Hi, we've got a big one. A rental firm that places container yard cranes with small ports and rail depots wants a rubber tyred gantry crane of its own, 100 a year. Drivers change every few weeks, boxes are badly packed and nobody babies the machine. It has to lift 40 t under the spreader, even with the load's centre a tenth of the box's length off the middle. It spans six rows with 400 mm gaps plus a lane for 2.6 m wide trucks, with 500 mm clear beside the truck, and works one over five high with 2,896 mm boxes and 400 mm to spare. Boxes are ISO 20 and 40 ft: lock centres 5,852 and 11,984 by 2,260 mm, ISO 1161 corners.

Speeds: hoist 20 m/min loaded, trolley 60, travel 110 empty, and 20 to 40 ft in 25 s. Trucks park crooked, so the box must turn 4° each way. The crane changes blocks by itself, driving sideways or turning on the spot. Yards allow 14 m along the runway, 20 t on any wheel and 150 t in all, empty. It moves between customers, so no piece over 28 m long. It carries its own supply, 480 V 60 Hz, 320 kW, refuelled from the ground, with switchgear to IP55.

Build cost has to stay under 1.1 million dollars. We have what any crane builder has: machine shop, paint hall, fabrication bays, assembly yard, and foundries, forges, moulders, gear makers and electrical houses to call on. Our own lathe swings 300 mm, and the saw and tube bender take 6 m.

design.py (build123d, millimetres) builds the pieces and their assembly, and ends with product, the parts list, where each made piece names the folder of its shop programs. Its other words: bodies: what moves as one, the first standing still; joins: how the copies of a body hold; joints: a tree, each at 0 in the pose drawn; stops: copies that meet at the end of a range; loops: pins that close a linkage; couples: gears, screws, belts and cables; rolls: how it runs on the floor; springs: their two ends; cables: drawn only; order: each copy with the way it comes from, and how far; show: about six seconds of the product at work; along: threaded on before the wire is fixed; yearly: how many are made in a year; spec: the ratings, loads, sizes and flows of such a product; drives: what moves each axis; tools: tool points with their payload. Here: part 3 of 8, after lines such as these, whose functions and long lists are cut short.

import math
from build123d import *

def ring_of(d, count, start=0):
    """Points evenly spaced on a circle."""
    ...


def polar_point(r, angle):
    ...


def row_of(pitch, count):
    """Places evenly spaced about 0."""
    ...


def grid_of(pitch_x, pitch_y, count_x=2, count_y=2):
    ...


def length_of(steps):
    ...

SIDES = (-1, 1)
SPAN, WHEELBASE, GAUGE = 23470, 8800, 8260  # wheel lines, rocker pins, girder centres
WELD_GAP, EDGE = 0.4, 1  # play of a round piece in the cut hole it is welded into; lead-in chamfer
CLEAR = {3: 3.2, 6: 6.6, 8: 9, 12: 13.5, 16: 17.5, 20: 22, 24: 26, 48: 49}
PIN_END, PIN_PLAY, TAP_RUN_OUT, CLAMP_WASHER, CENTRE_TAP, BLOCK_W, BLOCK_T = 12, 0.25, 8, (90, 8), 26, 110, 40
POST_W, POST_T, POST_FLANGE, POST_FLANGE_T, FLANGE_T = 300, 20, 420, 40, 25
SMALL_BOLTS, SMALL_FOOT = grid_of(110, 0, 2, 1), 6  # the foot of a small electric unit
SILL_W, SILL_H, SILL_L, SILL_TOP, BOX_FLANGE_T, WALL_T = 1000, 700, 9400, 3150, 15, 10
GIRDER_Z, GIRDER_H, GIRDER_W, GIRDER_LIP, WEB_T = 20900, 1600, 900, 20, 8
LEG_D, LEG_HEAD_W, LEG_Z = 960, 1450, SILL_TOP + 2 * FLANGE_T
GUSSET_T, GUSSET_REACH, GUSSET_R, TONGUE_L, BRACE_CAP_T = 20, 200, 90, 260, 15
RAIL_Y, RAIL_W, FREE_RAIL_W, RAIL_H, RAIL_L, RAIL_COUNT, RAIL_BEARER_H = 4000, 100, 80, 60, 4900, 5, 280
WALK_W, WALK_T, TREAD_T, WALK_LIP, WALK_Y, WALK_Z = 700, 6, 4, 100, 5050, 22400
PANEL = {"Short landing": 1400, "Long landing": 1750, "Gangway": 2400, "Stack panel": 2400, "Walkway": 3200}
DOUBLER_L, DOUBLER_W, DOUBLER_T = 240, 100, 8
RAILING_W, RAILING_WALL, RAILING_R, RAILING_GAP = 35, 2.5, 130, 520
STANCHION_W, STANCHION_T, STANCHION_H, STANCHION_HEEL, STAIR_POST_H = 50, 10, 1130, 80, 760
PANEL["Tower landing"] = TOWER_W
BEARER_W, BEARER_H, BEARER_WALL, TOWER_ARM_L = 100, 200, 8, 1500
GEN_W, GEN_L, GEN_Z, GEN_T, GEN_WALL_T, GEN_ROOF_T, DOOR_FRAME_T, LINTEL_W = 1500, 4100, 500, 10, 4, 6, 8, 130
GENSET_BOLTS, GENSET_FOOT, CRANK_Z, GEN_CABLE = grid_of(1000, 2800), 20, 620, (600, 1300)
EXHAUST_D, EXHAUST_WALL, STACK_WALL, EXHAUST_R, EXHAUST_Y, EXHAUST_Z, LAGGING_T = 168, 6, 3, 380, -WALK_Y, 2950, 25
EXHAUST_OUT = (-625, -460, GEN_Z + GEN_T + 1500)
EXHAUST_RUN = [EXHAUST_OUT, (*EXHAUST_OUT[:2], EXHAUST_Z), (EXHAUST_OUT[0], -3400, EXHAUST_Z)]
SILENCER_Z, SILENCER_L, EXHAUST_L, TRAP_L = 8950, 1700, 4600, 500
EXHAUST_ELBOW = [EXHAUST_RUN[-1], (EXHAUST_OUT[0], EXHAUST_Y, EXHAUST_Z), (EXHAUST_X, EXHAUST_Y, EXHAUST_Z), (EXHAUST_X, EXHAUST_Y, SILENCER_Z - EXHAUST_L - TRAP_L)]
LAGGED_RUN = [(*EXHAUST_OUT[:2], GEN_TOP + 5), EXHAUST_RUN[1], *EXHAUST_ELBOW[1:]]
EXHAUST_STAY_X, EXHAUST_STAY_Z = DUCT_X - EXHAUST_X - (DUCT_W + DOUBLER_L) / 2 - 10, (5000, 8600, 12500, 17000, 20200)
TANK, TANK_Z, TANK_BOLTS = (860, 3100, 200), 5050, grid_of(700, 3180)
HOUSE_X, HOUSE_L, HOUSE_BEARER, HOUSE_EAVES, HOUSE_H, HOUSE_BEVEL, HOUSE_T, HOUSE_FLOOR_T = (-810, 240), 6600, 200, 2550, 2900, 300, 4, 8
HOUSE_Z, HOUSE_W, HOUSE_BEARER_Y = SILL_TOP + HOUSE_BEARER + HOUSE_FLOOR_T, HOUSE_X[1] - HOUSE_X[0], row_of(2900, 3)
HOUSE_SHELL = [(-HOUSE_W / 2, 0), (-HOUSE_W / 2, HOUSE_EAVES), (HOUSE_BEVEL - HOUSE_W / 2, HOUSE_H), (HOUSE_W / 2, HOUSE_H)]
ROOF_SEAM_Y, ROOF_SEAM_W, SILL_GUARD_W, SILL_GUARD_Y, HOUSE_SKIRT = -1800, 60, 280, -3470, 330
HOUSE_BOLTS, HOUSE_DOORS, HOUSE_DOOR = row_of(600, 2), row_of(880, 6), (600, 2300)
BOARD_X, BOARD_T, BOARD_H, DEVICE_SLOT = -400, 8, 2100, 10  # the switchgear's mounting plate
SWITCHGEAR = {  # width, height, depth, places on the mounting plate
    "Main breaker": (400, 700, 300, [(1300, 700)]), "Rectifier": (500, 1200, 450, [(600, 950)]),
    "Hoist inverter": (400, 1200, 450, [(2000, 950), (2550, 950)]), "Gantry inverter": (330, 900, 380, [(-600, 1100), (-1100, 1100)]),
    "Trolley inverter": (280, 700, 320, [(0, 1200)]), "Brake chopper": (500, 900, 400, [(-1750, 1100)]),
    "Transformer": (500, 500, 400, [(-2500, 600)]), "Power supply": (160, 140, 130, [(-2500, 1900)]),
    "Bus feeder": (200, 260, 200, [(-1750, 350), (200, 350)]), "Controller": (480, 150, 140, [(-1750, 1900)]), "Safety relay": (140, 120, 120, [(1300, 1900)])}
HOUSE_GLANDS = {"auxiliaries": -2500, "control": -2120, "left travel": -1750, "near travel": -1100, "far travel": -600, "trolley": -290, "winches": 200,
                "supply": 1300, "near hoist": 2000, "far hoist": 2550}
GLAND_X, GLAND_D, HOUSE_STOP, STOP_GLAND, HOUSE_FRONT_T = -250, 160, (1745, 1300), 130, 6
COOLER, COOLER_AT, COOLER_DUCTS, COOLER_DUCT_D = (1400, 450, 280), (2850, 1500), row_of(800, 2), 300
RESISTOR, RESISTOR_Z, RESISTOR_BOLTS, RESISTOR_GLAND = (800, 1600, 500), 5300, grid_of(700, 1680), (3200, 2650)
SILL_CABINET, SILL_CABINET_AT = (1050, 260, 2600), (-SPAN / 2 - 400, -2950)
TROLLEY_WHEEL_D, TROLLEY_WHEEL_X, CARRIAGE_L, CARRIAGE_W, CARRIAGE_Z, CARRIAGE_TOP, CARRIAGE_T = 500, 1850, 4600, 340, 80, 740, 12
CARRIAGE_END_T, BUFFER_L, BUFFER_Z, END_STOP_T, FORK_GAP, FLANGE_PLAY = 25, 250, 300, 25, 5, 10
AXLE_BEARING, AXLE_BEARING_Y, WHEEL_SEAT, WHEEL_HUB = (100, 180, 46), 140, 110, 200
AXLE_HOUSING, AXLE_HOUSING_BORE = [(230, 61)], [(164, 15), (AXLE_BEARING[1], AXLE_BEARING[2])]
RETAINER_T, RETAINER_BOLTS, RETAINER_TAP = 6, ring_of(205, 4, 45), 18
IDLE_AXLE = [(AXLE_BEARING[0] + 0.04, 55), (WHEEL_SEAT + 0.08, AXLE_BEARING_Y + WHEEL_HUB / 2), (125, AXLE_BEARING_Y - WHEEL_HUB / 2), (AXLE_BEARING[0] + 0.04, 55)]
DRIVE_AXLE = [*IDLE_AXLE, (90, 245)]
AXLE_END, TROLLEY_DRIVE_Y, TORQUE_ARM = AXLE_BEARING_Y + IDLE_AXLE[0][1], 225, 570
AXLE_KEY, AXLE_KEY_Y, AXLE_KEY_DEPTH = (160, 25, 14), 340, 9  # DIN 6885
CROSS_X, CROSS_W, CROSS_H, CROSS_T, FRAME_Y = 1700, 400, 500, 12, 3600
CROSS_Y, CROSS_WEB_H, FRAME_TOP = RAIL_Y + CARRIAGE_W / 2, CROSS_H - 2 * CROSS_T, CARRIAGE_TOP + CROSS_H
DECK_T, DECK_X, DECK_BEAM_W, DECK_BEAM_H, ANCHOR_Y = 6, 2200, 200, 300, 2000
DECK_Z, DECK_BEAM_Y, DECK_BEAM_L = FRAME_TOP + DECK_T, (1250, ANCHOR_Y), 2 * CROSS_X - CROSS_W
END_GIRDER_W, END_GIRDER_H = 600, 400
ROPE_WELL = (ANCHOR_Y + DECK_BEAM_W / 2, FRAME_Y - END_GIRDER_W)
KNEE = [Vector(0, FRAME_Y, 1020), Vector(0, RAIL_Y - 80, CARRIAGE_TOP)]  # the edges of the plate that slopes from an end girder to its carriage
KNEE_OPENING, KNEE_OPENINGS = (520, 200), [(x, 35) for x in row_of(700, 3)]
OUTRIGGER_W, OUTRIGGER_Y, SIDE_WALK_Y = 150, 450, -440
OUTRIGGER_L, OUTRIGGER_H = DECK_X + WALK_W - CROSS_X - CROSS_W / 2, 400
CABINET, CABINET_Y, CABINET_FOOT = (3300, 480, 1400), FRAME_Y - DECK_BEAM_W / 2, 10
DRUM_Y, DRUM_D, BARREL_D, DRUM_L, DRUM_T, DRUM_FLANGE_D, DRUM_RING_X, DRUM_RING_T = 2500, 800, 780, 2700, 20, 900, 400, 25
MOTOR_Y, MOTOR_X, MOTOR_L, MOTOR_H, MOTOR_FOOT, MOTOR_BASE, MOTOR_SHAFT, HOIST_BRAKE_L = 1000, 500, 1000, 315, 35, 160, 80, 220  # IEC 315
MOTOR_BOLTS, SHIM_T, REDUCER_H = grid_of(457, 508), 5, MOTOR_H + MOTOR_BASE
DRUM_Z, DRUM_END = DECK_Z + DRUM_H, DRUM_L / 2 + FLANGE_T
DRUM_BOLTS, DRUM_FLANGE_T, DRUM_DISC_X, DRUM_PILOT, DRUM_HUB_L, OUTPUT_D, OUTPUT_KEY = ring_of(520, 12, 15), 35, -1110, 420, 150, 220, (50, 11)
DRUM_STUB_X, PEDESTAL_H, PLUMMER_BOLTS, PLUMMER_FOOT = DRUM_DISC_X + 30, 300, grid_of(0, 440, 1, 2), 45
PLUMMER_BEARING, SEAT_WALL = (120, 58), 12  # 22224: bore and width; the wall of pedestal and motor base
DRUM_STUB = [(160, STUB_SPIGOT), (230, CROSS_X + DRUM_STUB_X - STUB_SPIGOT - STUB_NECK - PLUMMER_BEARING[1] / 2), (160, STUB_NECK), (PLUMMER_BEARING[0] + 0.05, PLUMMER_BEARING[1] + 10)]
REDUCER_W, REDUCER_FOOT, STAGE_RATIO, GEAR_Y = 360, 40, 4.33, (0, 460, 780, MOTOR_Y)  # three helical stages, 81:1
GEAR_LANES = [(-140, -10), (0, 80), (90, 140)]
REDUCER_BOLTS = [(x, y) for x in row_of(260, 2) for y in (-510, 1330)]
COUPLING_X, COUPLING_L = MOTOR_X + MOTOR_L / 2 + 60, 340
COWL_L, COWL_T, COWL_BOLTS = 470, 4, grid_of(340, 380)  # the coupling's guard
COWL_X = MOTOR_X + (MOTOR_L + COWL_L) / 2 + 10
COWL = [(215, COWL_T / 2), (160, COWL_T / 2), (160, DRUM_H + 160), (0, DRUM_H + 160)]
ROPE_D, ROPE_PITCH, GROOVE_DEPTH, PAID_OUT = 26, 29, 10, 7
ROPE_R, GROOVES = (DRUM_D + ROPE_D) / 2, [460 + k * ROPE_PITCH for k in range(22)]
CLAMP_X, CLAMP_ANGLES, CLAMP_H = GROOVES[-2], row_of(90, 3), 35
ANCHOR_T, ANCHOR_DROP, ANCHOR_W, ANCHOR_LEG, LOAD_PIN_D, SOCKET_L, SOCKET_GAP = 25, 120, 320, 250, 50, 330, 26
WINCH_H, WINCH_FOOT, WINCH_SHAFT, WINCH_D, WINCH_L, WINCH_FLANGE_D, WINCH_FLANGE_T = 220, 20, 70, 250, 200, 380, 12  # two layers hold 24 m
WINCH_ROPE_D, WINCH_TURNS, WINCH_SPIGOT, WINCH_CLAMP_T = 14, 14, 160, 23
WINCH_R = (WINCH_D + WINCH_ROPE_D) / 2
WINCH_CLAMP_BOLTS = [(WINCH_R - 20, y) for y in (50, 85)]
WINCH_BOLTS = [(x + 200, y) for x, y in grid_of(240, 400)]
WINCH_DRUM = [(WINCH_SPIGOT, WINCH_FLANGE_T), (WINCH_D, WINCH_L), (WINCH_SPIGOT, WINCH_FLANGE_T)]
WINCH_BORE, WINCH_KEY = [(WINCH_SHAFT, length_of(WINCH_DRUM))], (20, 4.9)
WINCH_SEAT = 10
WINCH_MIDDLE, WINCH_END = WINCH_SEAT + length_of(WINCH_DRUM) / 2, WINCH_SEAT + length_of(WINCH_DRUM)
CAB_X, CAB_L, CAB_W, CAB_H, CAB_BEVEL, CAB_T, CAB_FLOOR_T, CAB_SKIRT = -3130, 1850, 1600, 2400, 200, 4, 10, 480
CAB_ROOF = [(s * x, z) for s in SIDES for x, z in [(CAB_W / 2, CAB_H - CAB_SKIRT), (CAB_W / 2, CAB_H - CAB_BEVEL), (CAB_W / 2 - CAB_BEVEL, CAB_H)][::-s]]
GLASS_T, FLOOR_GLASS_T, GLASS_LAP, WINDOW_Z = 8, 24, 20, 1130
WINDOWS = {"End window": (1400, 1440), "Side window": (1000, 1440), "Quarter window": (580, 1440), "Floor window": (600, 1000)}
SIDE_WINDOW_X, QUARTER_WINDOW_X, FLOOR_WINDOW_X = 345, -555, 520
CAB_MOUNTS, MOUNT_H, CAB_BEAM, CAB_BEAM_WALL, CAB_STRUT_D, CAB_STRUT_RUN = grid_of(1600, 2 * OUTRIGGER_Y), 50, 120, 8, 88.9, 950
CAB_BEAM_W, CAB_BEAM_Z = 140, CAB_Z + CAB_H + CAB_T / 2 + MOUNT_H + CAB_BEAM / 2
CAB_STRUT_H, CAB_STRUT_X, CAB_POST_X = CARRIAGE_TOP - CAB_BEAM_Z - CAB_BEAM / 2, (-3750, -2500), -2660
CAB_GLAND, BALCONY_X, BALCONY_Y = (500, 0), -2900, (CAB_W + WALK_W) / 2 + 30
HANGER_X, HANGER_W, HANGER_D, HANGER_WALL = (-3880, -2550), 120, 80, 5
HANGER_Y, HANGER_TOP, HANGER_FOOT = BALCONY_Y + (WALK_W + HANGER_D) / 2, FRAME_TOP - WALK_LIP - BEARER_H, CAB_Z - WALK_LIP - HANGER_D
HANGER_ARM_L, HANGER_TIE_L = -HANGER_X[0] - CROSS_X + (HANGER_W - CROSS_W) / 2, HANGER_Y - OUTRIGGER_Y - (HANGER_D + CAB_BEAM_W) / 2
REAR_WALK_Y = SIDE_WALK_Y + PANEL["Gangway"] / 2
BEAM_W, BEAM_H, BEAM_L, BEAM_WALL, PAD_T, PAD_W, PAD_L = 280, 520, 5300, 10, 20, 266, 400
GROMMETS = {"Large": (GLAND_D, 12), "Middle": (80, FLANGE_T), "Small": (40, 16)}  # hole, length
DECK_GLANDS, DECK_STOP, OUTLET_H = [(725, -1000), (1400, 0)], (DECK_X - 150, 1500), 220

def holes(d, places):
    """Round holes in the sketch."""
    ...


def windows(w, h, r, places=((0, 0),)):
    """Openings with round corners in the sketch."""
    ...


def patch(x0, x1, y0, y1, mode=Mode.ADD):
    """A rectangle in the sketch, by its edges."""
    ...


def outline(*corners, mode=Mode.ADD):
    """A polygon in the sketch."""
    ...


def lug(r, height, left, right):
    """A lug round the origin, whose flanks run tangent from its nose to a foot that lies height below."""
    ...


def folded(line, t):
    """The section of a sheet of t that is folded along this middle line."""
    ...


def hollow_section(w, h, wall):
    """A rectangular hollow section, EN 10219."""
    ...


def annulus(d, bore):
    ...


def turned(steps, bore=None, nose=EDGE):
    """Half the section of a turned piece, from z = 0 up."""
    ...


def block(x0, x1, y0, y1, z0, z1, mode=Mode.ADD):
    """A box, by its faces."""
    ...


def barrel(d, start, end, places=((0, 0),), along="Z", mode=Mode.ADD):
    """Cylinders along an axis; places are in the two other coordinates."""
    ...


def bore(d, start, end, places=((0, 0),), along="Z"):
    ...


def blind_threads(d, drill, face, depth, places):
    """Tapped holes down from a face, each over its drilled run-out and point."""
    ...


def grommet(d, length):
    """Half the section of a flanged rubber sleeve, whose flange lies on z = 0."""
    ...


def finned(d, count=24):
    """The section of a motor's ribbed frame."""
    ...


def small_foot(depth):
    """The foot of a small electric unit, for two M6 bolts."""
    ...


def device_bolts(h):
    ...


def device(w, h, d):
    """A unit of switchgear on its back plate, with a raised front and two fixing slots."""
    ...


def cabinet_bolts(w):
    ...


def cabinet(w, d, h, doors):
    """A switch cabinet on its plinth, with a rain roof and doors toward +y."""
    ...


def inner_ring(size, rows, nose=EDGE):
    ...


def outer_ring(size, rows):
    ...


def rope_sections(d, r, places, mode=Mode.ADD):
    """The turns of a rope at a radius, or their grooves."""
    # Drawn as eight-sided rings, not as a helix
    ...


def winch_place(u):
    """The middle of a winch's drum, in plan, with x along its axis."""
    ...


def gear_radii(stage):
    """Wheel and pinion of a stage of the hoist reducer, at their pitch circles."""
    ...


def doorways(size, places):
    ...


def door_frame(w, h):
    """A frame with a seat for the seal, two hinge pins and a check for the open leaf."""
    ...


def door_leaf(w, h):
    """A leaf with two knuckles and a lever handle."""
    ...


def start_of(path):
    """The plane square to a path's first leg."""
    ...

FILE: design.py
def make_genset_skid():
    """Frame on rubber mounts, with the starter batteries."""
    with BuildPart() as piece:
        for s in SIDES:
            block(s * 330, s * 430, -1750, 1750, 0, 200)
        for y in (-1400, -500, 700, 1400):
            block(-540, 540, y - 60, y + 60, 0, GENSET_FOOT)
            block(-400, 400, y - 60, y + 60, 0, 200)
        block(-260, 260, 1480, 1750, 0, 250)
        block(-400, 400, 1480, 1750, 0, GENSET_FOOT)
        bore(CLEAR[16], 0, GENSET_FOOT, GENSET_BOLTS)
    return piece.part


def make_diesel_engine():
    """Six cylinders in line, with flywheel housing and turbocharger."""
    top = EXHAUST_OUT[2] - GEN_Z - GEN_T
    with BuildPart() as piece:
        block(-280, 280, -1150, 250, 200, 1000)
        block(-190, 190, -1120, 220, 1000, 1330)
        chamfer(piece.edges().filter_by(Axis.Y).group_by(Axis.Z)[-1], 50)
        barrel(620, 250, 400, [(0, CRANK_Z)], "Y")
        barrel(130, -1050, 150, [(-250, 1150)], "Y")
        barrel(240, EXHAUST_OUT[0] - 75, -250, [(EXHAUST_OUT[1], 1200)], "X")
        barrel(EXHAUST_D + 8, 1200, top + 60, [EXHAUST_OUT[:2]])
        bore(EXHAUST_D + 0.1, top, top + 60, [EXHAUST_OUT[:2]])
        bore(EXHAUST_D - 2 * EXHAUST_WALL, 1250, top, [EXHAUST_OUT[:2]])
        barrel(300, -500, 150, [(330, 1230)], "Y")
    return piece.part


def make_alternator():
    """400 kVA, with its terminal box."""
    with BuildPart() as piece:
        barrel(700, 400, 1420, [(0, CRANK_Z)], "Y")
        block(-330, 330, 600, 1200, 200, 400)
        block(-280, 280, 950, 1400, CRANK_Z + 250, CRANK_Z + 600)
    return piece.part


def make_radiator():
    """Core and fan cowl."""
    with BuildPart() as piece:
        block(-560, 560, -1740, -1520, 200, 1500)
        barrel(950, -1520, -1300, [(0, 880)], "Y")
        bore(910, -1500, -1300, [(0, 880)], "Y")
    return piece.part


def make_fuel_tank():
    """Flat tank on the inner wall of a leg."""
    with BuildPart() as piece:
        block(-TANK[0] / 2, TANK[0] / 2, -TANK[1] / 2, TANK[1] / 2, 0, TANK[2])
        chamfer(piece.edges().group_by(Axis.Z)[-1], 25)
        block(-TANK[0] / 2, TANK[0] / 2, -TANK[1] / 2 - 80, TANK[1] / 2 + 80, 0, CABINET_FOOT)
        block(-TANK[0] / 2 - 6, TANK[0] / 2 + 6, TANK[1] / 4, TANK[1] / 4 + 40, 0, TANK[2] + 6)
        barrel(90, TANK[1] / 2, TANK[1] / 2 + 50, [(0, TANK[2] / 2)], "Y")
        bore(CLEAR[16], 0, CABINET_FOOT, TANK_BOLTS)
    return piece.part


def make_fuel_filler():
    """A tank is filled through it from the ground."""
    with BuildPart() as piece:
        small_foot(70)
        block(-35, 35, -35, 35, 0, 90)
        barrel(60, 90, 150)
    return piece.part


def make_tank_strap():
    """Tapped bar on the leg."""
    with BuildPart() as piece:
        with BuildSketch():
            RectangleRounded(TANK[0], 80, 10)
            holes(16, [(x, 0) for x, y in TANK_BOLTS if y > 0])
        extrude(amount=GUSSET_T / 2, both=True)
    return piece.part


def make_exhaust_run():
    """Rises from the engine and runs along the sill."""
    path = EXHAUST_RUN
    with BuildPart() as piece:
        with BuildLine():
            FilletPolyline(*path, radius=EXHAUST_R)
        with BuildSketch(start_of(path)):
            annulus(EXHAUST_D, EXHAUST_D - 2 * EXHAUST_WALL)
        sweep()
    return piece.part


def make_exhaust_elbow():
    """Goes round the sill's end and turns up the leg."""
    path = EXHAUST_ELBOW
    with BuildPart() as piece:
        with BuildLine():
            FilletPolyline(*path, radius=EXHAUST_R)
        with BuildSketch(start_of(path)):
            annulus(EXHAUST_D, EXHAUST_D - 2 * EXHAUST_WALL)
        sweep()
    return piece.part


def make_exhaust_pipe():
    """One length of the stack."""
    with BuildPart() as piece:
        with BuildSketch():
            annulus(EXHAUST_D, EXHAUST_D - 2 * STACK_WALL)
        extrude(amount=EXHAUST_L / 2, both=True)
    return piece.part


def make_exhaust_stay():
    """Holds the stack off the leg, beside the cable duct; the hot pipe slides 80 mm in it."""
    reach, edge = -EXHAUST_Y - (GAUGE + LEG_D) / 2 - DOUBLER_T, EXHAUST_STAY_X + 75
    with BuildPart() as piece:
        with BuildSketch():
            Circle(125)
            outline((edge - 150, reach), (edge - 150, reach - 150), polar_point(125, 225), polar_point(125, 45), (edge, reach - 90), (edge, reach))
            holes(EXHAUST_D + 3, [(0, 0)])
        extrude(amount=GUSSET_T / 2, both=True)
    return piece.part


def make_exhaust_collar():
    """Stands the stack on its lowest stay."""
    with BuildPart() as piece:
        with BuildSketch():
            annulus(220, EXHAUST_D + WELD_GAP)
        extrude(amount=WALL_T / 2, both=True)
    return piece.part


def make_silencer():
    """Absorption silencer in the stack."""
    r, R = EXHAUST_D / 2, 190
    with BuildPart() as piece:
        with BuildSketch(Plane.XZ):
            outline((r - STACK_WALL, 0), (r, 0), (r, 60), (R, 110), (R, SILENCER_L - 110), (r, SILENCER_L - 60), (r, SILENCER_L), (r - STACK_WALL, SILENCER_L))
        revolve(axis=Axis.Z)
    return piece.part


def make_exhaust_lagging():
    """Wraps the pipe under house, cables and tank; its skin is proof against fuel."""
    with BuildPart() as piece:
        with BuildLine():
            FilletPolyline(*LAGGED_RUN, radius=EXHAUST_R)
        with BuildSketch(start_of(LAGGED_RUN)):
            annulus(EXHAUST_D + 2 * LAGGING_T, EXHAUST_D + 0.2)
        sweep()
    return piece.part


def make_condensate_trap():
    """Its gutter catches what runs down the stack, and lets it out by a drain."""
    r = EXHAUST_D / 2
    with BuildPart() as piece:
        with BuildSketch(Plane.XZ):
            outline((r - EXHAUST_WALL, 0), (r, 0), (r, 120), (125, 120), (125, 380), (r, 440), (r, TRAP_L), (r - STACK_WALL, TRAP_L), (r - STACK_WALL, 438),
                    (121, 378), (121, 124), (r, 124), (r, 260), (r - EXHAUST_WALL, 260))
        revolve(axis=Axis.Z)
        barrel(27, 120, 190, [(0, 140)], "X")
        bore(20, 100, 190, [(0, 140)], "X")
    return piece.part


def make_rain_cap():
    """Tops the stack, two metres over the walkway."""
    with BuildPart() as piece:
        with BuildSketch():
            annulus(EXHAUST_D, EXHAUST_D - 2 * STACK_WALL)
        extrude(amount=180)
        with Locations((0, 0, 110)):
            for angle in (0, 90):
                Box(2 * EXHAUST_D, 100, 140, rotation=(0, 0, angle), mode=Mode.SUBTRACT)
        with Locations((0, 0, 200)):
            Cone(130, 10, 40)
    return piece.part


def make_house_bearer():
    """Lies across the sill under the electrical house."""
    with BuildPart() as piece:
        with BuildSketch():
            hollow_section(HOUSE_BEARER, HOUSE_BEARER, 12)
        extrude(amount=HOUSE_W / 2, both=True)
        bore(12, 0, HOUSE_BEARER, [(0, x) for x in HOUSE_BOLTS], "Y")
    return piece.part


def make_house_floor():
    """With holes for the cables."""
    with BuildPart() as piece:
        with BuildSketch():
            Rectangle(HOUSE_W + 30, HOUSE_L + 30)
            holes(CLEAR[12], [(x, y) for x in HOUSE_BOLTS for y in HOUSE_BEARER_Y])
            holes(GLAND_D, [(GLAND_X, y) for y in HOUSE_GLANDS.values()])
        extrude(amount=HOUSE_FLOOR_T / 2, both=True)
    return piece.part


def make_house_shell():
    """Inner wall, bevel and roof in one sheet."""
    with BuildPart() as piece:
        with BuildSketch():
            folded(HOUSE_SHELL, HOUSE_T)
        extrude(amount=HOUSE_L / 2, both=True)
    return piece.part


def make_house_skirt():
    """Carries the wall down over the bearers; air passes under it to the exhaust."""
    with BuildPart() as piece:
        with BuildSketch():
            Rectangle(HOUSE_L / 2, HOUSE_SKIRT)
        extrude(amount=HOUSE_T / 2, both=True)
    return piece.part


def make_house_gable():
    """End wall."""
    with BuildPart() as piece:
        with BuildSketch():
            outline(*[(x - 6, z + 6 * (z > 0)) for x, z in HOUSE_SHELL[:3]], (HOUSE_W / 2 + 6, HOUSE_H + 6), (HOUSE_W / 2 + 6, 0))
        extrude(amount=HOUSE_T / 2, both=True)
    return piece.part


def make_drip_strip():
    """Runs under the eaves."""
    with BuildPart() as piece:
        with BuildSketch():
            Rectangle(25, HOUSE_L)
        extrude(amount=HOUSE_T / 2, both=True)
    return piece.part


def make_roof_seam():
    """Cover strip across the slope of the house's roof."""
    with BuildPart() as piece:
        with BuildSketch():
            Rectangle(math.dist(*HOUSE_SHELL[1:3]) - ROOF_SEAM_W / 2, ROOF_SEAM_W)
        extrude(amount=WALL_T / 2, both=True)
    return piece.part


def make_sill_guard():
    """Hand and knee rail across the gap between the house and the near leg."""
    pitch = (STANCHION_H - RAILING_W) / 2
    with BuildPart() as piece:
        with BuildSketch():
            RectangleRounded(SILL_GUARD_W, STANCHION_H, 10)
            windows(SILL_GUARD_W - 2 * RAILING_W, pitch - RAILING_W, 20, grid_of(0, pitch, 1, 2))
        extrude(amount=GUSSET_T / 2, both=True)
    return piece.part


def make_house_front():
    """Outer wall, with six doorways and the openings for cooler and cables."""
    height = HOUSE_H - HOUSE_T / 2
    with BuildPart() as piece:
        with BuildSketch():
            Rectangle(HOUSE_L, height)
            doorways(HOUSE_DOOR, HOUSE_DOORS)
            with Locations((0, -height / 2)):
                holes(COOLER_DUCT_D + 1, [(COOLER_AT[0], COOLER_AT[1] + z) for z in COOLER_DUCTS])
                holes(GROMMETS["Middle"][0], [RESISTOR_GLAND])
                holes(GROMMETS["Small"][0], [(HOUSE_STOP[0], HOUSE_STOP[1] - STOP_GLAND)])
        extrude(amount=HOUSE_FRONT_T / 2, both=True)
    return piece.part


def make_house_door():
    """Opens onto the service walkway."""
    with BuildPart() as piece:
        door_leaf(*HOUSE_DOOR)
    return piece.part


def make_house_door_frame():
    """Welded on the house's front."""
    with BuildPart() as piece:
        door_frame(*HOUSE_DOOR)
    return piece.part


def make_air_conditioner():
    """Cools the sealed house through two ducts."""
    w, d, h = COOLER
    with BuildPart() as piece:
        block(-w / 2, w / 2, -d / 2, d / 2, 0, h)
        block(-w / 2 - 70, w / 2 + 70, -90, 90, 0, CABINET_FOOT)
        barrel(COOLER_DUCT_D, -2 * PAD_T, 0, [(x, 0) for x in COOLER_DUCTS])
        with Locations(*[(x, 0, h) for x in row_of(60, 18)]):
            Box(30, d - 100, 20, mode=Mode.SUBTRACT)
        bore(CLEAR[16], 0, CABINET_FOOT, cabinet_bolts(w))
    return piece.part


def make_mounting_plate():
    """Carries the switchgear."""
    with BuildPart() as piece:
        with BuildSketch():
            patch(-HOUSE_L / 2, HOUSE_L / 2, 0, BOARD_H)
            holes(8, [(x, z + v) for _, h, _, places in SWITCHGEAR.values() for x, z in places for _, v in device_bolts(h)])
        extrude(amount=BOARD_T / 2, both=True)
    return piece.part


def make_main_breaker():
    """The stop circuit drops its contactor."""
    with BuildPart() as piece:
        device(*SWITCHGEAR["Main breaker"][:3])
    return piece.part


def make_rectifier():
    """Feeds the common bus."""
    with BuildPart() as piece:
        device(*SWITCHGEAR["Rectifier"][:3])
    return piece.part


def make_hoist_inverter():
    """One for each hoist motor."""
    with BuildPart() as piece:
        device(*SWITCHGEAR["Hoist inverter"][:3])
    return piece.part


def make_gantry_inverter():
    """One for each of the two travel motors of the right side."""
    with BuildPart() as piece:
        device(*SWITCHGEAR["Gantry inverter"][:3])
    return piece.part


def make_trolley_inverter():
    """Feeds both trolley motors."""
    with BuildPart() as piece:
        device(*SWITCHGEAR["Trolley inverter"][:3])
    return piece.part


def make_brake_chopper():
    """Sends the energy of lowering to the brake resistor."""
    with BuildPart() as piece:
        device(*SWITCHGEAR["Brake chopper"][:3])
    return piece.part


def make_bus_feeder():
    """Fuses a branch of the DC bus: one for the left sill, one for the trolley."""
    with BuildPart() as piece:
        device(*SWITCHGEAR["Bus feeder"][:3])
    return piece.part


def make_brake_resistor():
    """Burns the energy of lowering, out in the open air."""
    w, h, d = RESISTOR
    with BuildPart() as piece:
        block(-w / 2, w / 2, -h / 2 - 80, h / 2 + 80, 0, CABINET_FOOT)
        block(-w / 2, w / 2, -h / 2, h / 2, 0, d)
        with Locations(*[(0, y, d) for y in row_of(100, 14)]):
            Box(w - 120, 50, 40, mode=Mode.SUBTRACT)
        bore(CLEAR[16], 0, CABINET_FOOT, RESISTOR_BOLTS)
    return piece.part


def make_transformer():
    """For spreader, lights and cab."""
    with BuildPart() as piece:
        device(*SWITCHGEAR["Transformer"][:3])
    return piece.part


def make_power_supply():
    """Control voltage."""
    with BuildPart() as piece:
        device(*SWITCHGEAR["Power supply"][:3])
    return piece.part


def make_controller():
    """Runs all axes."""
    with BuildPart() as piece:
        device(*SWITCHGEAR["Controller"][:3])
    return piece.part


def make_safety_relay():
    """Watches the stop buttons."""
    with BuildPart() as piece:
        device(*SWITCHGEAR["Safety relay"][:3])
    return piece.part


def make_sill_cabinet():
    """Feeds the left bogies."""
    with BuildPart() as piece:
        cabinet(*SILL_CABINET, 1)
    return piece.part


# ---------------------------------------------------------------- trolley
def make_carriage_web():
    """Side of an end carriage, with seats for the bearing housings."""
    axle = TROLLEY_WHEEL_D / 2
    with BuildPart() as piece:
        with BuildSketch():
            patch(-CARRIAGE_L / 2, CARRIAGE_L / 2, CARRIAGE_Z, CARRIAGE_TOP - CARRIAGE_T)
            holes(AXLE_HOUSING[0][0] + WELD_GAP, [(s * TROLLEY_WHEEL_X, axle) for s in SIDES])
            holes(CLEAR[24], [(TORQUE_ARM - TROLLEY_WHEEL_X, axle)])
        extrude(amount=CARRIAGE_T / 2, both=True)
    return piece.part


def make_carriage_top():
    """Top flange of an end carriage."""
    with BuildPart() as piece:
        with BuildSketch():
            Rectangle(CARRIAGE_L, CARRIAGE_W + 30)
        extrude(amount=CARRIAGE_T / 2, both=True)
    return piece.part


def make_carriage_floor():
    """Bottom flange, between the wheels."""
    with BuildPart() as piece:
        with BuildSketch():
            Rectangle(2 * TROLLEY_WHEEL_X - TROLLEY_WHEEL_D - 120, CARRIAGE_W + 30)
        extrude(amount=CARRIAGE_T / 2, both=True)
    return piece.part


def make_carriage_end():
    """Carries a buffer; its fork sweeps the rail and keeps the trolley on it."""
    with BuildPart() as piece:
        with BuildSketch():
            patch(-CARRIAGE_W / 2 - 15, CARRIAGE_W / 2 + 15, -40, CARRIAGE_TOP)
            patch(*row_of(RAIL_W + 2 * (FLANGE_PLAY + FORK_GAP), 2), -40, FORK_GAP, Mode.SUBTRACT)
            holes(24, [(0, BUFFER_Z)])
        extrude(amount=CARRIAGE_END_T / 2, both=True)
    return piece.part


def make_switch_pad():
    """Tapped pad for a magnetic switch or a stop button."""
    with BuildPart() as piece:
        with BuildSketch():
            Rectangle(150, 70)
            holes(6, SMALL_BOLTS)
        extrude(amount=DOUBLER_T / 2, both=True)
    return piece.part


def make_buffer():
    """Screwed into a carriage end."""
    with BuildPart() as piece:
        barrel(BUFFER_L, 0, BUFFER_L)
        chamfer(piece.edges().group_by(Axis.Z)[-1], 20)
        barrel(24, -CARRIAGE_END_T, 0)
    return piece.part


def make_magnetic_switch():
    """Sees a steel vane pass, or a gate shut."""
    with BuildPart() as piece:
        small_foot(70)
        block(-35, 35, -35, 35, 0, 70)
    return piece.part


def make_axle_housing():
    """Seat of a spherical roller bearing 22220, finished in the welded carriage."""
    with BuildPart() as piece:
        with BuildSketch(Plane.XZ):
            turned(AXLE_HOUSING, AXLE_HOUSING_BORE)
        revolve(axis=Axis.Z)
        blind_threads(8, 6.8, length_of(AXLE_HOUSING), RETAINER_TAP, RETAINER_BOLTS)
    return piece.part


def make_bearing_retainer():
    """Holds an outer ring in against the thrust of the wheel's flanges."""
    with BuildPart() as piece:
        with BuildSketch():
            annulus(AXLE_HOUSING[0][0], AXLE_HOUSING_BORE[0][0])
            holes(CLEAR[8], RETAINER_BOLTS)
        extrude(amount=RETAINER_T / 2, both=True)
    return piece.part


def make_axle_bearing_inner():
    """Inner ring with its rollers."""
    with BuildPart() as piece:
        with BuildSketch(Plane.XZ):
            inner_ring(AXLE_BEARING, 2)
        revolve(axis=Axis.Z)
    return piece.part


def make_axle_bearing_outer():
    """Outer ring."""
    with BuildPart() as piece:
        with BuildSketch(Plane.XZ):
            outer_ring(AXLE_BEARING, 2)
        revolve(axis=Axis.Z)
    return piece.part

def make_trolley_wheel():
    """Shrunk on its axle, against the shoulder."""
    r = TROLLEY_WHEEL_D / 2
    half = [(WHEEL_SEAT / 2, WHEEL_HUB / 2), (95, WHEEL_HUB / 2), (105, 25), (r - 55, 25), (r - 45, 88), (r + 25, 88), (r + 25, RAIL_W / 2 + FLANGE_PLAY + 5), (r, RAIL_W / 2 + FLANGE_PLAY)]
    with BuildPart() as piece:
        with BuildSketch(Plane.XZ):
            outline(*half, *[(x, -z) for x, z in half[::-1]])
        revolve(axis=Axis.Z)
    return piece.part


def make_idle_axle():
    """Wheel seat and shoulder, between two bearing seats."""
    with BuildPart() as piece:
        with BuildSketch(Plane.XZ):
            turned(IDLE_AXLE)
        revolve(axis=Axis.Z)
    return piece.part


def make_drive_axle():
    """Runs on into the gearmotor's hollow shaft; keyseat to DIN 6885."""
    with BuildPart() as piece:
        with BuildSketch(Plane.XZ):
            turned(DRIVE_AXLE)
        revolve(axis=Axis.Z)
        with BuildSketch(Plane.YZ.offset(DRIVE_AXLE[-1][0] / 2 - AXLE_KEY_DEPTH)):
            with Locations((0, AXLE_END + AXLE_KEY_Y)):
                SlotOverall(*AXLE_KEY[:2], rotation=90)
        extrude(amount=AXLE_KEY[2], mode=Mode.SUBTRACT)
    return piece.part


def make_axle_key():
    """Drives the axle."""
    with BuildPart() as piece:
        with BuildSketch():
            SlotOverall(*AXLE_KEY[:2])
        extrude(amount=AXLE_KEY[2])
    return piece.part


def make_trolley_gearmotor():
    """Flat case with torque arm, motor, brake and encoder."""
    with BuildPart() as piece:
        with BuildSketch():
            SlotCenterPoint((160, 0), (320, 0), 380)
        extrude(amount=260)
        with BuildSketch(Plane((320, 0, 260))):
            finned(340)
        extrude(amount=520)
        barrel(280, 780, 920, [(320, 0)])
        barrel(90, 920, 980, [(320, 0)])
        block(240, 400, 140, 230, 420, 600)
        block(240, 400, -230, -140, 420, 600)
        block(400, TORQUE_ARM + 50, -50, 50, CARRIAGE_W / 2 - TROLLEY_DRIVE_Y, 5)
        bore(CLEAR[24], -TROLLEY_DRIVE_Y, 5, [(TORQUE_ARM, 0)])
        bore(130, 0, 260)
        bore(330, 80, 180)
    return piece.part


def make_hollow_shaft():
    """Output of the trolley gearmotor, with its gear wheel."""
    with BuildPart() as piece:
        barrel(129.9, 0, 260)
        barrel(320, 80.1, 179.9)
        bore(DRIVE_AXLE[-1][0] + 0.04, 0, 260)
        block(0, DRIVE_AXLE[-1][0] / 2 + 5.4, -AXLE_KEY[1] / 2, AXLE_KEY[1] / 2, 0, 260, Mode.SUBTRACT)
    return piece.part


def make_cross_beam_web():
    """Side of a cross beam, sloped at both ends."""
    with BuildPart() as piece:
        with BuildSketch():
            outline((-CROSS_Y, 0), (CROSS_Y, 0), (FRAME_Y, CROSS_WEB_H), (-FRAME_Y, CROSS_WEB_H))
        extrude(amount=WEB_T / 2, both=True)
    return piece.part


def make_cross_beam_floor():
    """Bottom flange, from carriage to carriage."""
    with BuildPart() as piece:
        with BuildSketch():
            Rectangle(CROSS_W, 2 * CROSS_Y + 30)
            holes(20, [(0, 0)])
        extrude(amount=CROSS_T / 2, both=True)
    return piece.part


def make_cross_beam_top():
    """Top flange, under a hoist reducer."""
    with BuildPart() as piece:
        with BuildSketch():
            Rectangle(CROSS_W, 2 * FRAME_Y)
            holes(CLEAR[24], [(x, y - DRUM_Y) for x, y in REDUCER_BOLTS])
        extrude(amount=CROSS_T / 2, both=True)
    return piece.part


def make_cross_beam_end():
    """Closes the slope."""
    with BuildPart() as piece:
        with BuildSketch():
            Rectangle(CROSS_W, math.hypot(CROSS_Y - FRAME_Y, CROSS_WEB_H))
        extrude(amount=WEB_T / 2, both=True)
    return piece.part


def make_cross_beam_diaphragm():
    """Backs an outrigger or the hanger arm."""
    with BuildPart() as piece:
        with BuildSketch():
            Rectangle(CROSS_W - 2 * WEB_T, CROSS_WEB_H)
            chamfer(vertices(), 30)
        extrude(amount=WEB_T / 2, both=True)
    return piece.part


def make_deck_beam():
    """Ties the cross beams; two of them carry the rope anchors."""
    with BuildPart() as piece:
        with BuildSketch():
            hollow_section(DECK_BEAM_W, DECK_BEAM_H, 8)
        extrude(amount=DECK_BEAM_L / 2, both=True)
    return piece.part


def make_end_girder():
    """Broad beam that closes the frame beyond a drum."""
    with BuildPart() as piece:
        with BuildSketch():
            hollow_section(END_GIRDER_W, END_GIRDER_H, 8)
        extrude(amount=DECK_BEAM_L / 2, both=True)
    return piece.part


def make_knee_plate():
    """Braces a carriage against the side forces of its wheels."""
    with BuildPart() as piece:
        with BuildSketch():
            Rectangle(DECK_BEAM_L, (KNEE[1] - KNEE[0]).length)
            windows(*KNEE_OPENING, 40, KNEE_OPENINGS)
        extrude(amount=WEB_T / 2, both=True)
    return piece.part


def make_deck():
    """Machinery deck, open under the drums and the winches."""
    with BuildPart() as piece:
        with BuildSketch():
            Rectangle(2 * CROSS_X + CROSS_W, 2 * FRAME_Y)
            patch(-DECK_X, DECK_X, SIDE_WALK_Y - PANEL["Gangway"] / 2, REAR_WALK_Y + PANEL["Tower landing"])
            windows(DECK_BEAM_L, ROPE_WELL[1] - ROPE_WELL[0], 50, [(0, s * sum(ROPE_WELL) / 2) for s in SIDES])
            with Locations(*[turn_for(s) * winch_place(u) * Pos(0, u * 230) for s in SIDES for u in SIDES]):
                RectangleRounded(WINCH_L + 60, 380, 50, mode=Mode.SUBTRACT)
            holes(CLEAR[24], [(s * (x + CROSS_X), s * (y - DRUM_Y)) for s in SIDES for x, y in REDUCER_BOLTS])
            holes(GROMMETS["Middle"][0], [(s * x, s * y) for s in SIDES for x, y in DECK_GLANDS])
            holes(6, [(x + u, y) for x, y in (DECK_STOP, (0, 0)) for u, _ in SMALL_BOLTS])
            holes(6, [(s * (x + COWL_X), s * (y + MOTOR_Y - DRUM_Y)) for s in SIDES for x, y in COWL_BOLTS])
        extrude(amount=DECK_T / 2, both=True)
    return piece.part


def make_outrigger():
    """Carries a side gangway, and on the left the cab."""
    with BuildPart() as piece:
        with BuildSketch():
            hollow_section(OUTRIGGER_W, OUTRIGGER_H, 8)
        extrude(amount=OUTRIGGER_L / 2, both=True)
    return piece.part


def make_cable_outlet():
    """The spreader's cable hangs from it, under the middle of the deck."""
    with BuildPart() as piece:
        small_foot(240)
        block(-40, 40, -120, 120, 0, OUTLET_H - 60)
        barrel(64, 0, OUTLET_H)
    return piece.part


def make_cabinet_pad():
    """Tapped pad under a cabinet, and for the earth bolt."""
    with BuildPart() as piece:
        with BuildSketch():
            RectangleRounded(160, 180, 15)
            holes(16, [(0, 0)])
        extrude(amount=PAD_T / 2, both=True)
    return piece.part


def make_trolley_cabinet():
    """Stands behind the far drum, with two fan cowls."""
    with BuildPart() as piece:
        cabinet(*CABINET, 4)
        barrel(220, CABINET[2], CABINET[2] + 150, grid_of(0.75 * CABINET[0], 0, 2, 1))
    return piece.part


# ---------------------------------------------------------------- hoists
def make_drum_shell():
    """Rolled barrel of a hoist drum."""
    with BuildPart() as piece:
        with BuildSketch():
            annulus(BARREL_D, BARREL_D - 2 * DRUM_T)
        extrude(amount=DRUM_L / 2, both=True)
        bore(20, 0, DRUM_D, [(0, s * CLAMP_X) for s in SIDES], "Y")
        bore(20, -DRUM_D, DRUM_D, [(0, s * CLAMP_X) for s in SIDES], "X")
    return piece.part


def make_grooved_sleeve():
    """Leads one rope; a left-hand and a right-hand one are welded on each barrel."""
    # The grooves are not cut in the barrel, since the lathe swings only 300
    with BuildPart() as piece:
        with BuildSketch(Plane.XZ):
            patch((BARREL_D + WELD_GAP) / 2, DRUM_D / 2 + GROOVE_DEPTH, DRUM_RING_X + DRUM_RING_T / 2, GROOVES[-1] + ROPE_D)
            rope_sections(ROPE_D + 0.2, ROPE_R, GROOVES, Mode.SUBTRACT)
        revolve(axis=Axis.Z)
        bore(CLEAR[20], 0, DRUM_D, [(0, CLAMP_X)], "Y")
        bore(CLEAR[20], -DRUM_D, DRUM_D, [(0, CLAMP_X)], "X")
    return piece.part


def make_drum_drive_disc():
    """Bolted to the barrel coupling, on its pilot."""
    with BuildPart() as piece:
        with BuildSketch():
            annulus(DRUM_FLANGE_D, DRUM_PILOT)
            holes(24, DRUM_BOLTS)
        extrude(amount=FLANGE_T / 2, both=True)
    return piece.part


def make_drum_end_disc():
    """Flange at the bearing's end."""
    with BuildPart() as piece:
        with BuildSketch():
            annulus(DRUM_FLANGE_D, DRUM_STUB[1][0] + WELD_GAP)
        extrude(amount=FLANGE_T / 2, both=True)
    return piece.part


def make_drum_inner_disc():
    """Second support of the stub shaft."""
    with BuildPart() as piece:
        with BuildSketch():
            annulus(BARREL_D - 2 * DRUM_T - WELD_GAP, DRUM_STUB[0][0] + WELD_GAP)
            holes(100, ring_of(480, 4))
        extrude(amount=FLANGE_T / 2, both=True)
    return piece.part


def make_drum_ring():
    """Bounds a rope's part of the barrel."""
    with BuildPart() as piece:
        with BuildSketch():
            annulus(DRUM_FLANGE_D - 10, BARREL_D + WELD_GAP)
        extrude(amount=DRUM_RING_T / 2, both=True)
    return piece.part


def make_drum_stub():
    """Journal of the drum; it is thickest at its weld to the end disc, which sees 20 MPa."""
    with BuildPart() as piece:
        with BuildSketch(Plane.XZ):
            turned(DRUM_STUB)
        revolve(axis=Axis.Z)
    return piece.part


def make_rope_winding():
    """The turns of a hoist rope that lie on the drum; the last one skips a groove for the clamps' bolts."""
    with BuildPart() as piece:
        with BuildSketch(Plane.XZ):
            patch(ROPE_R - 2, ROPE_R + 2, GROOVES[PAID_OUT], GROOVES[-3])
            rope_sections(ROPE_D, ROPE_R, [*GROOVES[PAID_OUT:-2], GROOVES[-1]])
        revolve(axis=Axis.Z)
        barrel(5, GROOVES[-3], GROOVES[-1], [(0, -ROPE_R)])
    return piece.part


def make_rope_clamp():
    """Presses two turns into their grooves. Three hold each rope's end, behind four dead turns."""
    with BuildPart() as piece:
        with BuildSketch(Plane.XZ):
            patch(4, CLAMP_H, -44, 44)
            rope_sections(ROPE_D, 0, row_of(2 * ROPE_PITCH, 2), Mode.SUBTRACT)
        extrude(amount=34, both=True)
        bore(CLEAR[20], 0, CLAMP_H, along="X")
    return piece.part


def make_barrel_coupling():
    """Carries and drives the drum on the reducer's shaft, and lets it tilt by a degree."""
    # Hub, barrel rollers and sleeve are drawn as one
    with BuildPart() as piece:
        barrel(DRUM_PILOT - 0.3, -DRUM_HUB_L, 0, along="X")
        barrel(600, 0, DRUM_FLANGE_T, along="X")
        barrel(320, 0, 70, along="X")
        bore(OUTPUT_D - 0.25, -DRUM_HUB_L, 70, along="X")
        block(-DRUM_HUB_L, 70, -OUTPUT_KEY[0] / 2, OUTPUT_KEY[0] / 2, 0, OUTPUT_D / 2 + OUTPUT_KEY[1] + 0.4, Mode.SUBTRACT)
        bore(CLEAR[24], 0, DRUM_FLANGE_T, DRUM_BOLTS, "X")
    return piece.part


def make_pedestal():
    """Raises the plummer block to the drum's axis."""
    with BuildPart() as piece:
        with BuildSketch():
            hollow_section(200, PEDESTAL_H, SEAT_WALL)
        extrude(amount=560 / 2, both=True)
        bore(CLEAR[20], 0, PEDESTAL_H, PLUMMER_BOLTS, "Y")
    return piece.part


def make_shim_pack():
    """Leaves are added or taken out to line up motor, reducer and drum."""
    with BuildPart() as piece:
        with BuildSketch():
            Rectangle(100, 100)
            patch(-14, 14, -14, 50, Mode.SUBTRACT)
        extrude(amount=SHIM_T)
    return piece.part


def make_plummer_block():
    """Split housing, with the cam limit switch on its cover."""
    foot = PEDESTAL_H - REDUCER_H
    with BuildPart() as piece:
        barrel(340, -85, 85, along="X")
        block(-75, 75, -260, 260, foot, foot + PLUMMER_FOOT)
        block(-75, 75, -150, 150, foot, 0)
        barrel(150, -200, -85, along="X")
        bore(190, *[s * (PLUMMER_BEARING[1] / 2 + 0.1) for s in SIDES], along="X")
        bore(162, -70, 85, along="X")
        bore(CLEAR[20], foot, foot + PLUMMER_FOOT, PLUMMER_BOLTS)
    return piece.part


def make_plummer_bearing():
    """Inner ring and rollers."""
    with BuildPart() as piece:
        with BuildSketch(Plane.YZ):
            annulus(189.9, PLUMMER_BEARING[0])
        extrude(amount=PLUMMER_BEARING[1] / 2, both=True)
    return piece.part


def make_hoist_reducer():
    """Split case with an oil bath, feet and a breather."""
    half = REDUCER_W / 2
    with BuildPart() as piece:
        with BuildSketch(Plane.YZ):
            outline((-440, -REDUCER_H), (1260, -REDUCER_H), (1260, 130), (1120, 250), (180, 440), (-200, 440), (-440, 200))
            fillet(vertices().filter_by(lambda v: v.Y > 0), 150)
        extrude(amount=half, both=True)
        block(-half, half, -570, 1390, -REDUCER_H, REDUCER_FOOT - REDUCER_H)
        block(-half - 25, half + 25, -470, 1290, -25, 25)
        barrel(380, -half - 30, half + 40, along="X")
        barrel(190, -half - 30, half + 40, [(y, 0) for y in GEAR_Y[1:]], "X")
        barrel(60, 400, 500)
        with BuildSketch(Plane.YZ):
            outline((-410, -430), (1220, -430), (1220, 110), (1100, 210), (170, 405), (-180, 405), (-410, 180))
        extrude(amount=half - 30, both=True, mode=Mode.SUBTRACT)
        bore(OUTPUT_D, -half - 30, half, along="X")
        bore(MOTOR_SHAFT + 0.1, -half, half, [(y, 0) for y in GEAR_Y[1:]], "X")
        bore(MOTOR_SHAFT + 0.1, -half - 30, 0, [(MOTOR_Y, 0)], "X")
        bore(CLEAR[24], -REDUCER_H, REDUCER_FOOT - REDUCER_H, REDUCER_BOLTS)
    return piece.part


def make_reducer_output():
    """Bull wheel and keyed shaft."""
    end = DRUM_END - DRUM_HUB_L - CROSS_X
    with BuildPart() as piece:
        barrel(OUTPUT_D - 0.1, end, REDUCER_W / 2 - 0.1, along="X")
        barrel(260, 30.1 - REDUCER_W / 2, GEAR_LANES[0][0], along="X")
        barrel(2 * gear_radii(0)[0], *GEAR_LANES[0], along="X")
        block(end + 10, end + 210, -OUTPUT_KEY[0] / 2, OUTPUT_KEY[0] / 2, 0, OUTPUT_D / 2 + OUTPUT_KEY[1])
    return piece.part


def make_reducer_third_shaft():
    """Wheel of the second stage and pinion of the third."""
    with BuildPart() as piece:
        barrel(MOTOR_SHAFT, 0.1 - REDUCER_W / 2, REDUCER_W / 2 - 0.1, along="X")
        barrel(2 * gear_radii(0)[1], *GEAR_LANES[0], along="X")
        barrel(2 * gear_radii(1)[0], *GEAR_LANES[1], along="X")
    return piece.part


def make_reducer_second_shaft():
    """Wheel of the first stage and pinion of the second."""
    with BuildPart() as piece:
        barrel(MOTOR_SHAFT, 0.1 - REDUCER_W / 2, REDUCER_W / 2 - 0.1, along="X")
        barrel(2 * gear_radii(1)[1], *GEAR_LANES[1], along="X")
        barrel(2 * gear_radii(2)[0], *GEAR_LANES[2], along="X")
    return piece.part


def make_reducer_input():
    """First pinion, with its keyed shaft end."""
    end = COUPLING_X + COUPLING_L / 2 + 10 - CROSS_X
    with BuildPart() as piece:
        barrel(MOTOR_SHAFT, end, REDUCER_W / 2 - 0.1, along="X")
        barrel(100, 30.1 - REDUCER_W / 2, GEAR_LANES[0][0], along="X")
        barrel(2 * gear_radii(2)[1], *GEAR_LANES[2], along="X")
        block(end + 10, end + 150, -11, 11, 0, MOTOR_SHAFT / 2 + 5)
    return piece.part


def make_hoist_coupling():
    """Joins motor and reducer."""
    with BuildPart() as piece:
        barrel(150, 0, COUPLING_L, along="X")
        barrel(230, COUPLING_L / 2 - 60, COUPLING_L / 2 + 60, along="X")
        for start, end in ((0, COUPLING_L / 2 - 10), (COUPLING_L / 2 + 10, COUPLING_L)):
            bore(MOTOR_SHAFT - 0.04, start, end, along="X")
            block(start, end, -11, 11, 0, MOTOR_SHAFT / 2 + 5.4, Mode.SUBTRACT)
    return piece.part


def make_coupling_guard():
    """Half of the hood over a coupling."""
    with BuildPart() as piece:
        with BuildSketch():
            folded(COWL, COWL_T)
        extrude(amount=COWL_L / 2, both=True)
        bore(CLEAR[6], 0, COWL_T, [(y, x) for x, y in COWL_BOLTS if y > 0], "Y")
    return piece.part


def make_hoist_motor():
    """Stator in its ribbed frame, with feet and terminal box."""
    half = MOTOR_L / 2
    with BuildPart() as piece:
        with BuildSketch(Plane.YZ):
            finned(610, 32)
        extrude(amount=half - 60, both=True)
        barrel(540, -half, half, along="X")
        block(-290, 290, -310, 310, -MOTOR_H, MOTOR_FOOT - MOTOR_H)
        block(-170, 170, -200, 200, -MOTOR_H, -150)
        block(50, 400, -170, 170, 250, 450)
        bore(70, MOTOR_FOOT - MOTOR_H, MOTOR_H, MOTOR_BOLTS)
        bore(CLEAR[24], -MOTOR_H, 0, MOTOR_BOLTS)
        bore(332, -350, 350, along="X")
        bore(MOTOR_SHAFT + 0.1, -half, half, along="X")
    return piece.part


def make_hoist_rotor():
    """Rotor, keyed shaft and brake disc."""
    end = COUPLING_X + COUPLING_L / 2 - 10 - MOTOR_X
    with BuildPart() as piece:
        barrel(MOTOR_SHAFT, -MOTOR_L / 2 - HOIST_BRAKE_L + 20, end, along="X")
        barrel(330, -349.9, 349.9, along="X")
        barrel(400, -MOTOR_L / 2 - 60, -MOTOR_L / 2 - 30, along="X")
        block(end - 150, end - 10, -11, 11, 0, MOTOR_SHAFT / 2 + 5)
    return piece.part


def make_hoist_brake():
    """Spring-applied disc brake, with the encoder behind it."""
    with BuildPart() as piece:
        barrel(500, -HOIST_BRAKE_L, 0, along="X")
        barrel(120, -HOIST_BRAKE_L - 90, -HOIST_BRAKE_L, along="X")
        bore(410, -60.5, -29.5, along="X")
        bore(MOTOR_SHAFT + 4, -HOIST_BRAKE_L + 10, 0, along="X")
    return piece.part


def make_motor_base():
    """Lies under two of the motor's feet."""
    with BuildPart() as piece:
        with BuildSketch():
            hollow_section(160, MOTOR_BASE, SEAT_WALL)
        extrude(amount=700 / 2, both=True)
        bore(CLEAR[24], 0, MOTOR_BASE, [(0, y) for x, y in MOTOR_BOLTS if x > 0], "Y")
    return piece.part


def make_anchor_lug():
    """Dead end of a hoist rope. It wraps a deck beam and is welded up both of its webs."""
    with BuildPart() as piece:
        with BuildSketch():
            lug(65, ANCHOR_DROP - 40, -ANCHOR_W / 2, ANCHOR_W / 2)
            patch(-ANCHOR_W / 2, ANCHOR_W / 2, -ANCHOR_DROP - ANCHOR_LEG, 40 - ANCHOR_DROP)
            windows(DECK_BEAM_W + WELD_GAP, DECK_BEAM_H, 16, [(0, -ANCHOR_DROP - DECK_BEAM_H / 2)])
            holes(LOAD_PIN_D, [(0, 0)])
        extrude(amount=ANCHOR_T / 2, both=True)
    return piece.part


def make_wedge_socket():
    """Fork on the load pin."""
    with BuildPart() as piece:
        with BuildSketch():
            lug(55, SOCKET_L, -35, 35)
        extrude(amount=40, both=True)
        block(-60, 60, -85, 60, -SOCKET_GAP / 2, SOCKET_GAP / 2, Mode.SUBTRACT)
        bore(LOAD_PIN_D, -40, 40)
    return piece.part


def make_load_pin():
    """Weighs one rope."""
    with BuildPart() as piece:
        barrel(LOAD_PIN_D - 0.1, -36, 40)
        barrel(48, -85, -36)
        barrel(70, 40, 70)
    return piece.part


def make_winch_base():
    """Tapped pad for an auxiliary winch."""
    with BuildPart() as piece:
        with BuildSketch():
            patch(20, 380, -240, 240)
            holes(16, WINCH_BOLTS)
        extrude(amount=PAD_T / 2, both=True)
    return piece.part


def make_winch_gearmotor():
    """Coaxial gearmotor on feet, with brake and encoder."""
    with BuildPart() as piece:
        barrel(340, 0, 330, [(0, WINCH_H)], "X")
        block(30, 370, -230, 230, 0, WINCH_FOOT)
        block(40, 320, -130, 130, 0, WINCH_H)
        with BuildSketch(Plane((330, 0, WINCH_H), z_dir=(1, 0, 0))):
            finned(270, 16)
        extrude(amount=300)
        barrel(230, 630, 740, [(0, WINCH_H)], "X")
        bore(WINCH_SHAFT + 0.1, 0, 200, [(0, WINCH_H)], "X")
        bore(260, 60, 140, [(0, WINCH_H)], "X")
        bore(CLEAR[16], 0, WINCH_FOOT, WINCH_BOLTS)
    return piece.part


def make_winch_shaft():
    """Output shaft, with a shoulder, a key and a tapped centre."""
    with BuildPart() as piece:
        barrel(WINCH_SHAFT - 0.03, -199, WINCH_END - 0.5)
        barrel(250, -139.9, -60.1)
        barrel(WINCH_SHAFT + 16, 2, WINCH_SEAT)
        block(0, WINCH_SHAFT / 2 + 4.5, -WINCH_KEY[0] / 2, WINCH_KEY[0] / 2, WINCH_SEAT + 15, WINCH_END - 15)
        bore(16, WINCH_END - CENTRE_TAP, WINCH_END)
    return piece.part


def make_winch_drum():
    """Drum of an auxiliary winch; keyway to DIN 6885."""
    with BuildPart() as piece:
        with BuildSketch(Plane.XZ):
            turned(WINCH_DRUM, WINCH_BORE)
        revolve(axis=Axis.Z)
        block(0, WINCH_BORE[0][0] / 2 + WINCH_KEY[1], -WINCH_KEY[0] / 2, WINCH_KEY[0] / 2, 0, length_of(WINCH_DRUM), Mode.SUBTRACT)
    return piece.part


def make_winch_flange():
    """Welded on the drum; the rope's end goes out through it to a clamp."""
    with BuildPart() as piece:
        with BuildSketch():
            annulus(WINCH_FLANGE_D, WINCH_SPIGOT + WELD_GAP)
            holes(WINCH_ROPE_D + 4, [(WINCH_R, 0)])
            holes(12, WINCH_CLAMP_BOLTS)
        extrude(amount=WINCH_FLANGE_T / 2, both=True)
    return piece.part


def make_winch_winding():
    """The first layer of an auxiliary rope, and its end."""
    out = (WINCH_L + WINCH_ROPE_D) / 2 + WINCH_FLANGE_T
    with BuildPart() as piece:
        with BuildSketch(Plane.XZ):
            patch(WINCH_D / 2 + 0.1, WINCH_R, 1 - WINCH_L / 2, WINCH_L / 2 - 1)
            rope_sections(WINCH_ROPE_D - 0.4, WINCH_R, row_of(WINCH_ROPE_D, WINCH_TURNS))
        revolve(axis=Axis.Z)
        barrel(WINCH_ROPE_D - 1, WINCH_L / 2 - 9, out, [(WINCH_R, 0)])
        barrel(WINCH_ROPE_D, -WINCH_ROPE_D, 130, [(WINCH_R, out)], "Y")
    return piece.part


def make_winch_rope_clamp():
    """Rocks on its heel and presses the rope against the flange."""
    with BuildPart() as piece:
        block(WINCH_R - 42, WINCH_R + 12, 30, 105, WINCH_ROPE_D / 2 + 2, WINCH_CLAMP_T)
        block(WINCH_R - 42, WINCH_R - 34, 30, 105, 0, WINCH_CLAMP_T)
        bore(WINCH_ROPE_D, 0, 130, [(WINCH_R, WINCH_ROPE_D / 2)], "Y")
        bore(CLEAR[12], 0, WINCH_CLAMP_T, WINCH_CLAMP_BOLTS)
    return piece.part


# ---------------------------------------------------------------- cab
def make_cab_strut():
    """Slanting hanger, mitred at both ends."""
    length, slope = math.hypot(CAB_STRUT_RUN, CAB_STRUT_H), CAB_STRUT_RUN / CAB_STRUT_H
    with BuildPart() as piece:
        with BuildSketch():
            annulus(CAB_STRUT_D, CAB_STRUT_D - 12)
        extrude(amount=(length + 2 * CAB_STRUT_D) / 2, both=True)
        split(bisect_by=Plane((0, 0, length / 2), z_dir=(-slope, 0, 1)), keep=Keep.BOTTOM)
        split(bisect_by=Plane((0, 0, -length / 2), z_dir=(-slope, 0, 1)), keep=Keep.TOP)
    return piece.part


def make_cab_post():
    """Plumb hanger."""
    with BuildPart() as piece:
        with BuildSketch():
            annulus(CAB_STRUT_D, CAB_STRUT_D - 12)
        extrude(amount=CAB_STRUT_H / 2, both=True)
    return piece.part


def make_cab_beam():
    """Lies over the roof, on two rubber mounts; a socket reaches their bolts through its upper wall."""
    with BuildPart() as piece:
        with BuildSketch():
            hollow_section(CAB_BEAM_W, CAB_BEAM, CAB_BEAM_WALL)
        extrude(amount=(CAB_L - 100) / 2, both=True)
        for d, s in zip((CLEAR[16], 40), SIDES):
            bore(d, 0, s * CAB_BEAM, [(0, x) for x, y in CAB_MOUNTS if y > 0], "Y")
    return piece.part


def make_roof_tie():
    """Closes the frame over the cab's roof."""
    with BuildPart() as piece:
        with BuildSketch():
            hollow_section(HANGER_W, HANGER_D, HANGER_WALL)
        extrude(amount=(2 * OUTRIGGER_Y - CAB_BEAM_W) / 2, both=True)
    return piece.part


def make_hanger_arm():
    """Stands out from the left cross beam, and carries the hangers and the rear landing."""
    with BuildPart() as piece:
        with BuildSketch():
            hollow_section(BEARER_W, BEARER_H, BEARER_WALL)
        extrude(amount=HANGER_ARM_L / 2, both=True)
    return piece.part


def make_hanger():
    """Two carry the cab's balcony and the landing over it."""
    with BuildPart() as piece:
        with BuildSketch():
            hollow_section(HANGER_W, HANGER_D, HANGER_WALL)
        extrude(amount=(HANGER_TOP - HANGER_FOOT) / 2, both=True)
    return piece.part


def make_hanger_tie():
    """Stays a hanger against the cab beam."""
    with BuildPart() as piece:
        with BuildSketch():
            hollow_section(HANGER_W, HANGER_D, HANGER_WALL)
        extrude(amount=HANGER_TIE_L / 2, both=True)
    return piece.part


def make_landing_bearer():
    """Stands out from a hanger, under a floor or as a threshold."""
    with BuildPart() as piece:
        with BuildSketch():
            hollow_section(HANGER_W, HANGER_D, HANGER_WALL)
        extrude(amount=WALK_W / 2, both=True)
    return piece.part


def make_large_grommet():
    """Keeps the power cables off the edge of the plate."""
    with BuildPart() as piece:
        with BuildSketch(Plane.XZ):
            grommet(*GROMMETS["Large"])
        revolve(axis=Axis.Z)
    return piece.part


def make_middle_grommet():
    """Keeps the cables of trolley and spreader off the edge of the plate."""
    with BuildPart() as piece:
        with BuildSketch(Plane.XZ):
            grommet(*GROMMETS["Middle"])
        revolve(axis=Axis.Z)
    return piece.part


def make_small_grommet():
    """Keeps a control cable off the edge of the plate."""
    with BuildPart() as piece:
        with BuildSketch(Plane.XZ):
            grommet(*GROMMETS["Small"])
        revolve(axis=Axis.Z)
    return piece.part


def make_cab_mount():
    """Keeps the trolley's shocks from the driver."""
    with BuildPart() as piece:
        barrel(100, 0, MOUNT_H)
        bore(16, 0, 22)
        bore(16, MOUNT_H - 22, MOUNT_H)
    return piece.part


def make_cab_roof():
    """Bevelled hood."""
    with BuildPart() as piece:
        with BuildSketch():
            folded(CAB_ROOF, CAB_T)
        extrude(amount=CAB_L / 2, both=True)
        bore(CLEAR[16], CAB_H - CAB_T, CAB_H + CAB_T, [(y, x) for x, y in CAB_MOUNTS], "Y")
        bore(GROMMETS["Small"][0], CAB_H - CAB_T, CAB_H + CAB_T, [CAB_GLAND[::-1]], "Y")
    return piece.part


def make_cab_end():
    """Front or back wall."""
    with BuildPart() as piece:
        with BuildSketch():
            outline((CAB_W / 2 + 6, 0), (-CAB_W / 2 - 6, 0), *[(x + math.copysign(6, x), z + 6) for x, z in CAB_ROOF[1:-1]])
            windows(*WINDOWS["End window"], 40, [(0, WINDOW_Z)])
        extrude(amount=CAB_T / 2, both=True)
    return piece.part


def make_cab_side():
    """Side wall, with a pillar between two windows."""
    with BuildPart() as piece:
        with BuildSketch():
            patch(-CAB_L / 2, CAB_L / 2, 0, CAB_H - CAB_SKIRT)
            windows(*WINDOWS["Side window"], 40, [(SIDE_WINDOW_X, WINDOW_Z)])
            windows(*WINDOWS["Quarter window"], 40, [(QUARTER_WINDOW_X, WINDOW_Z)])
        extrude(amount=CAB_T / 2, both=True)
    return piece.part
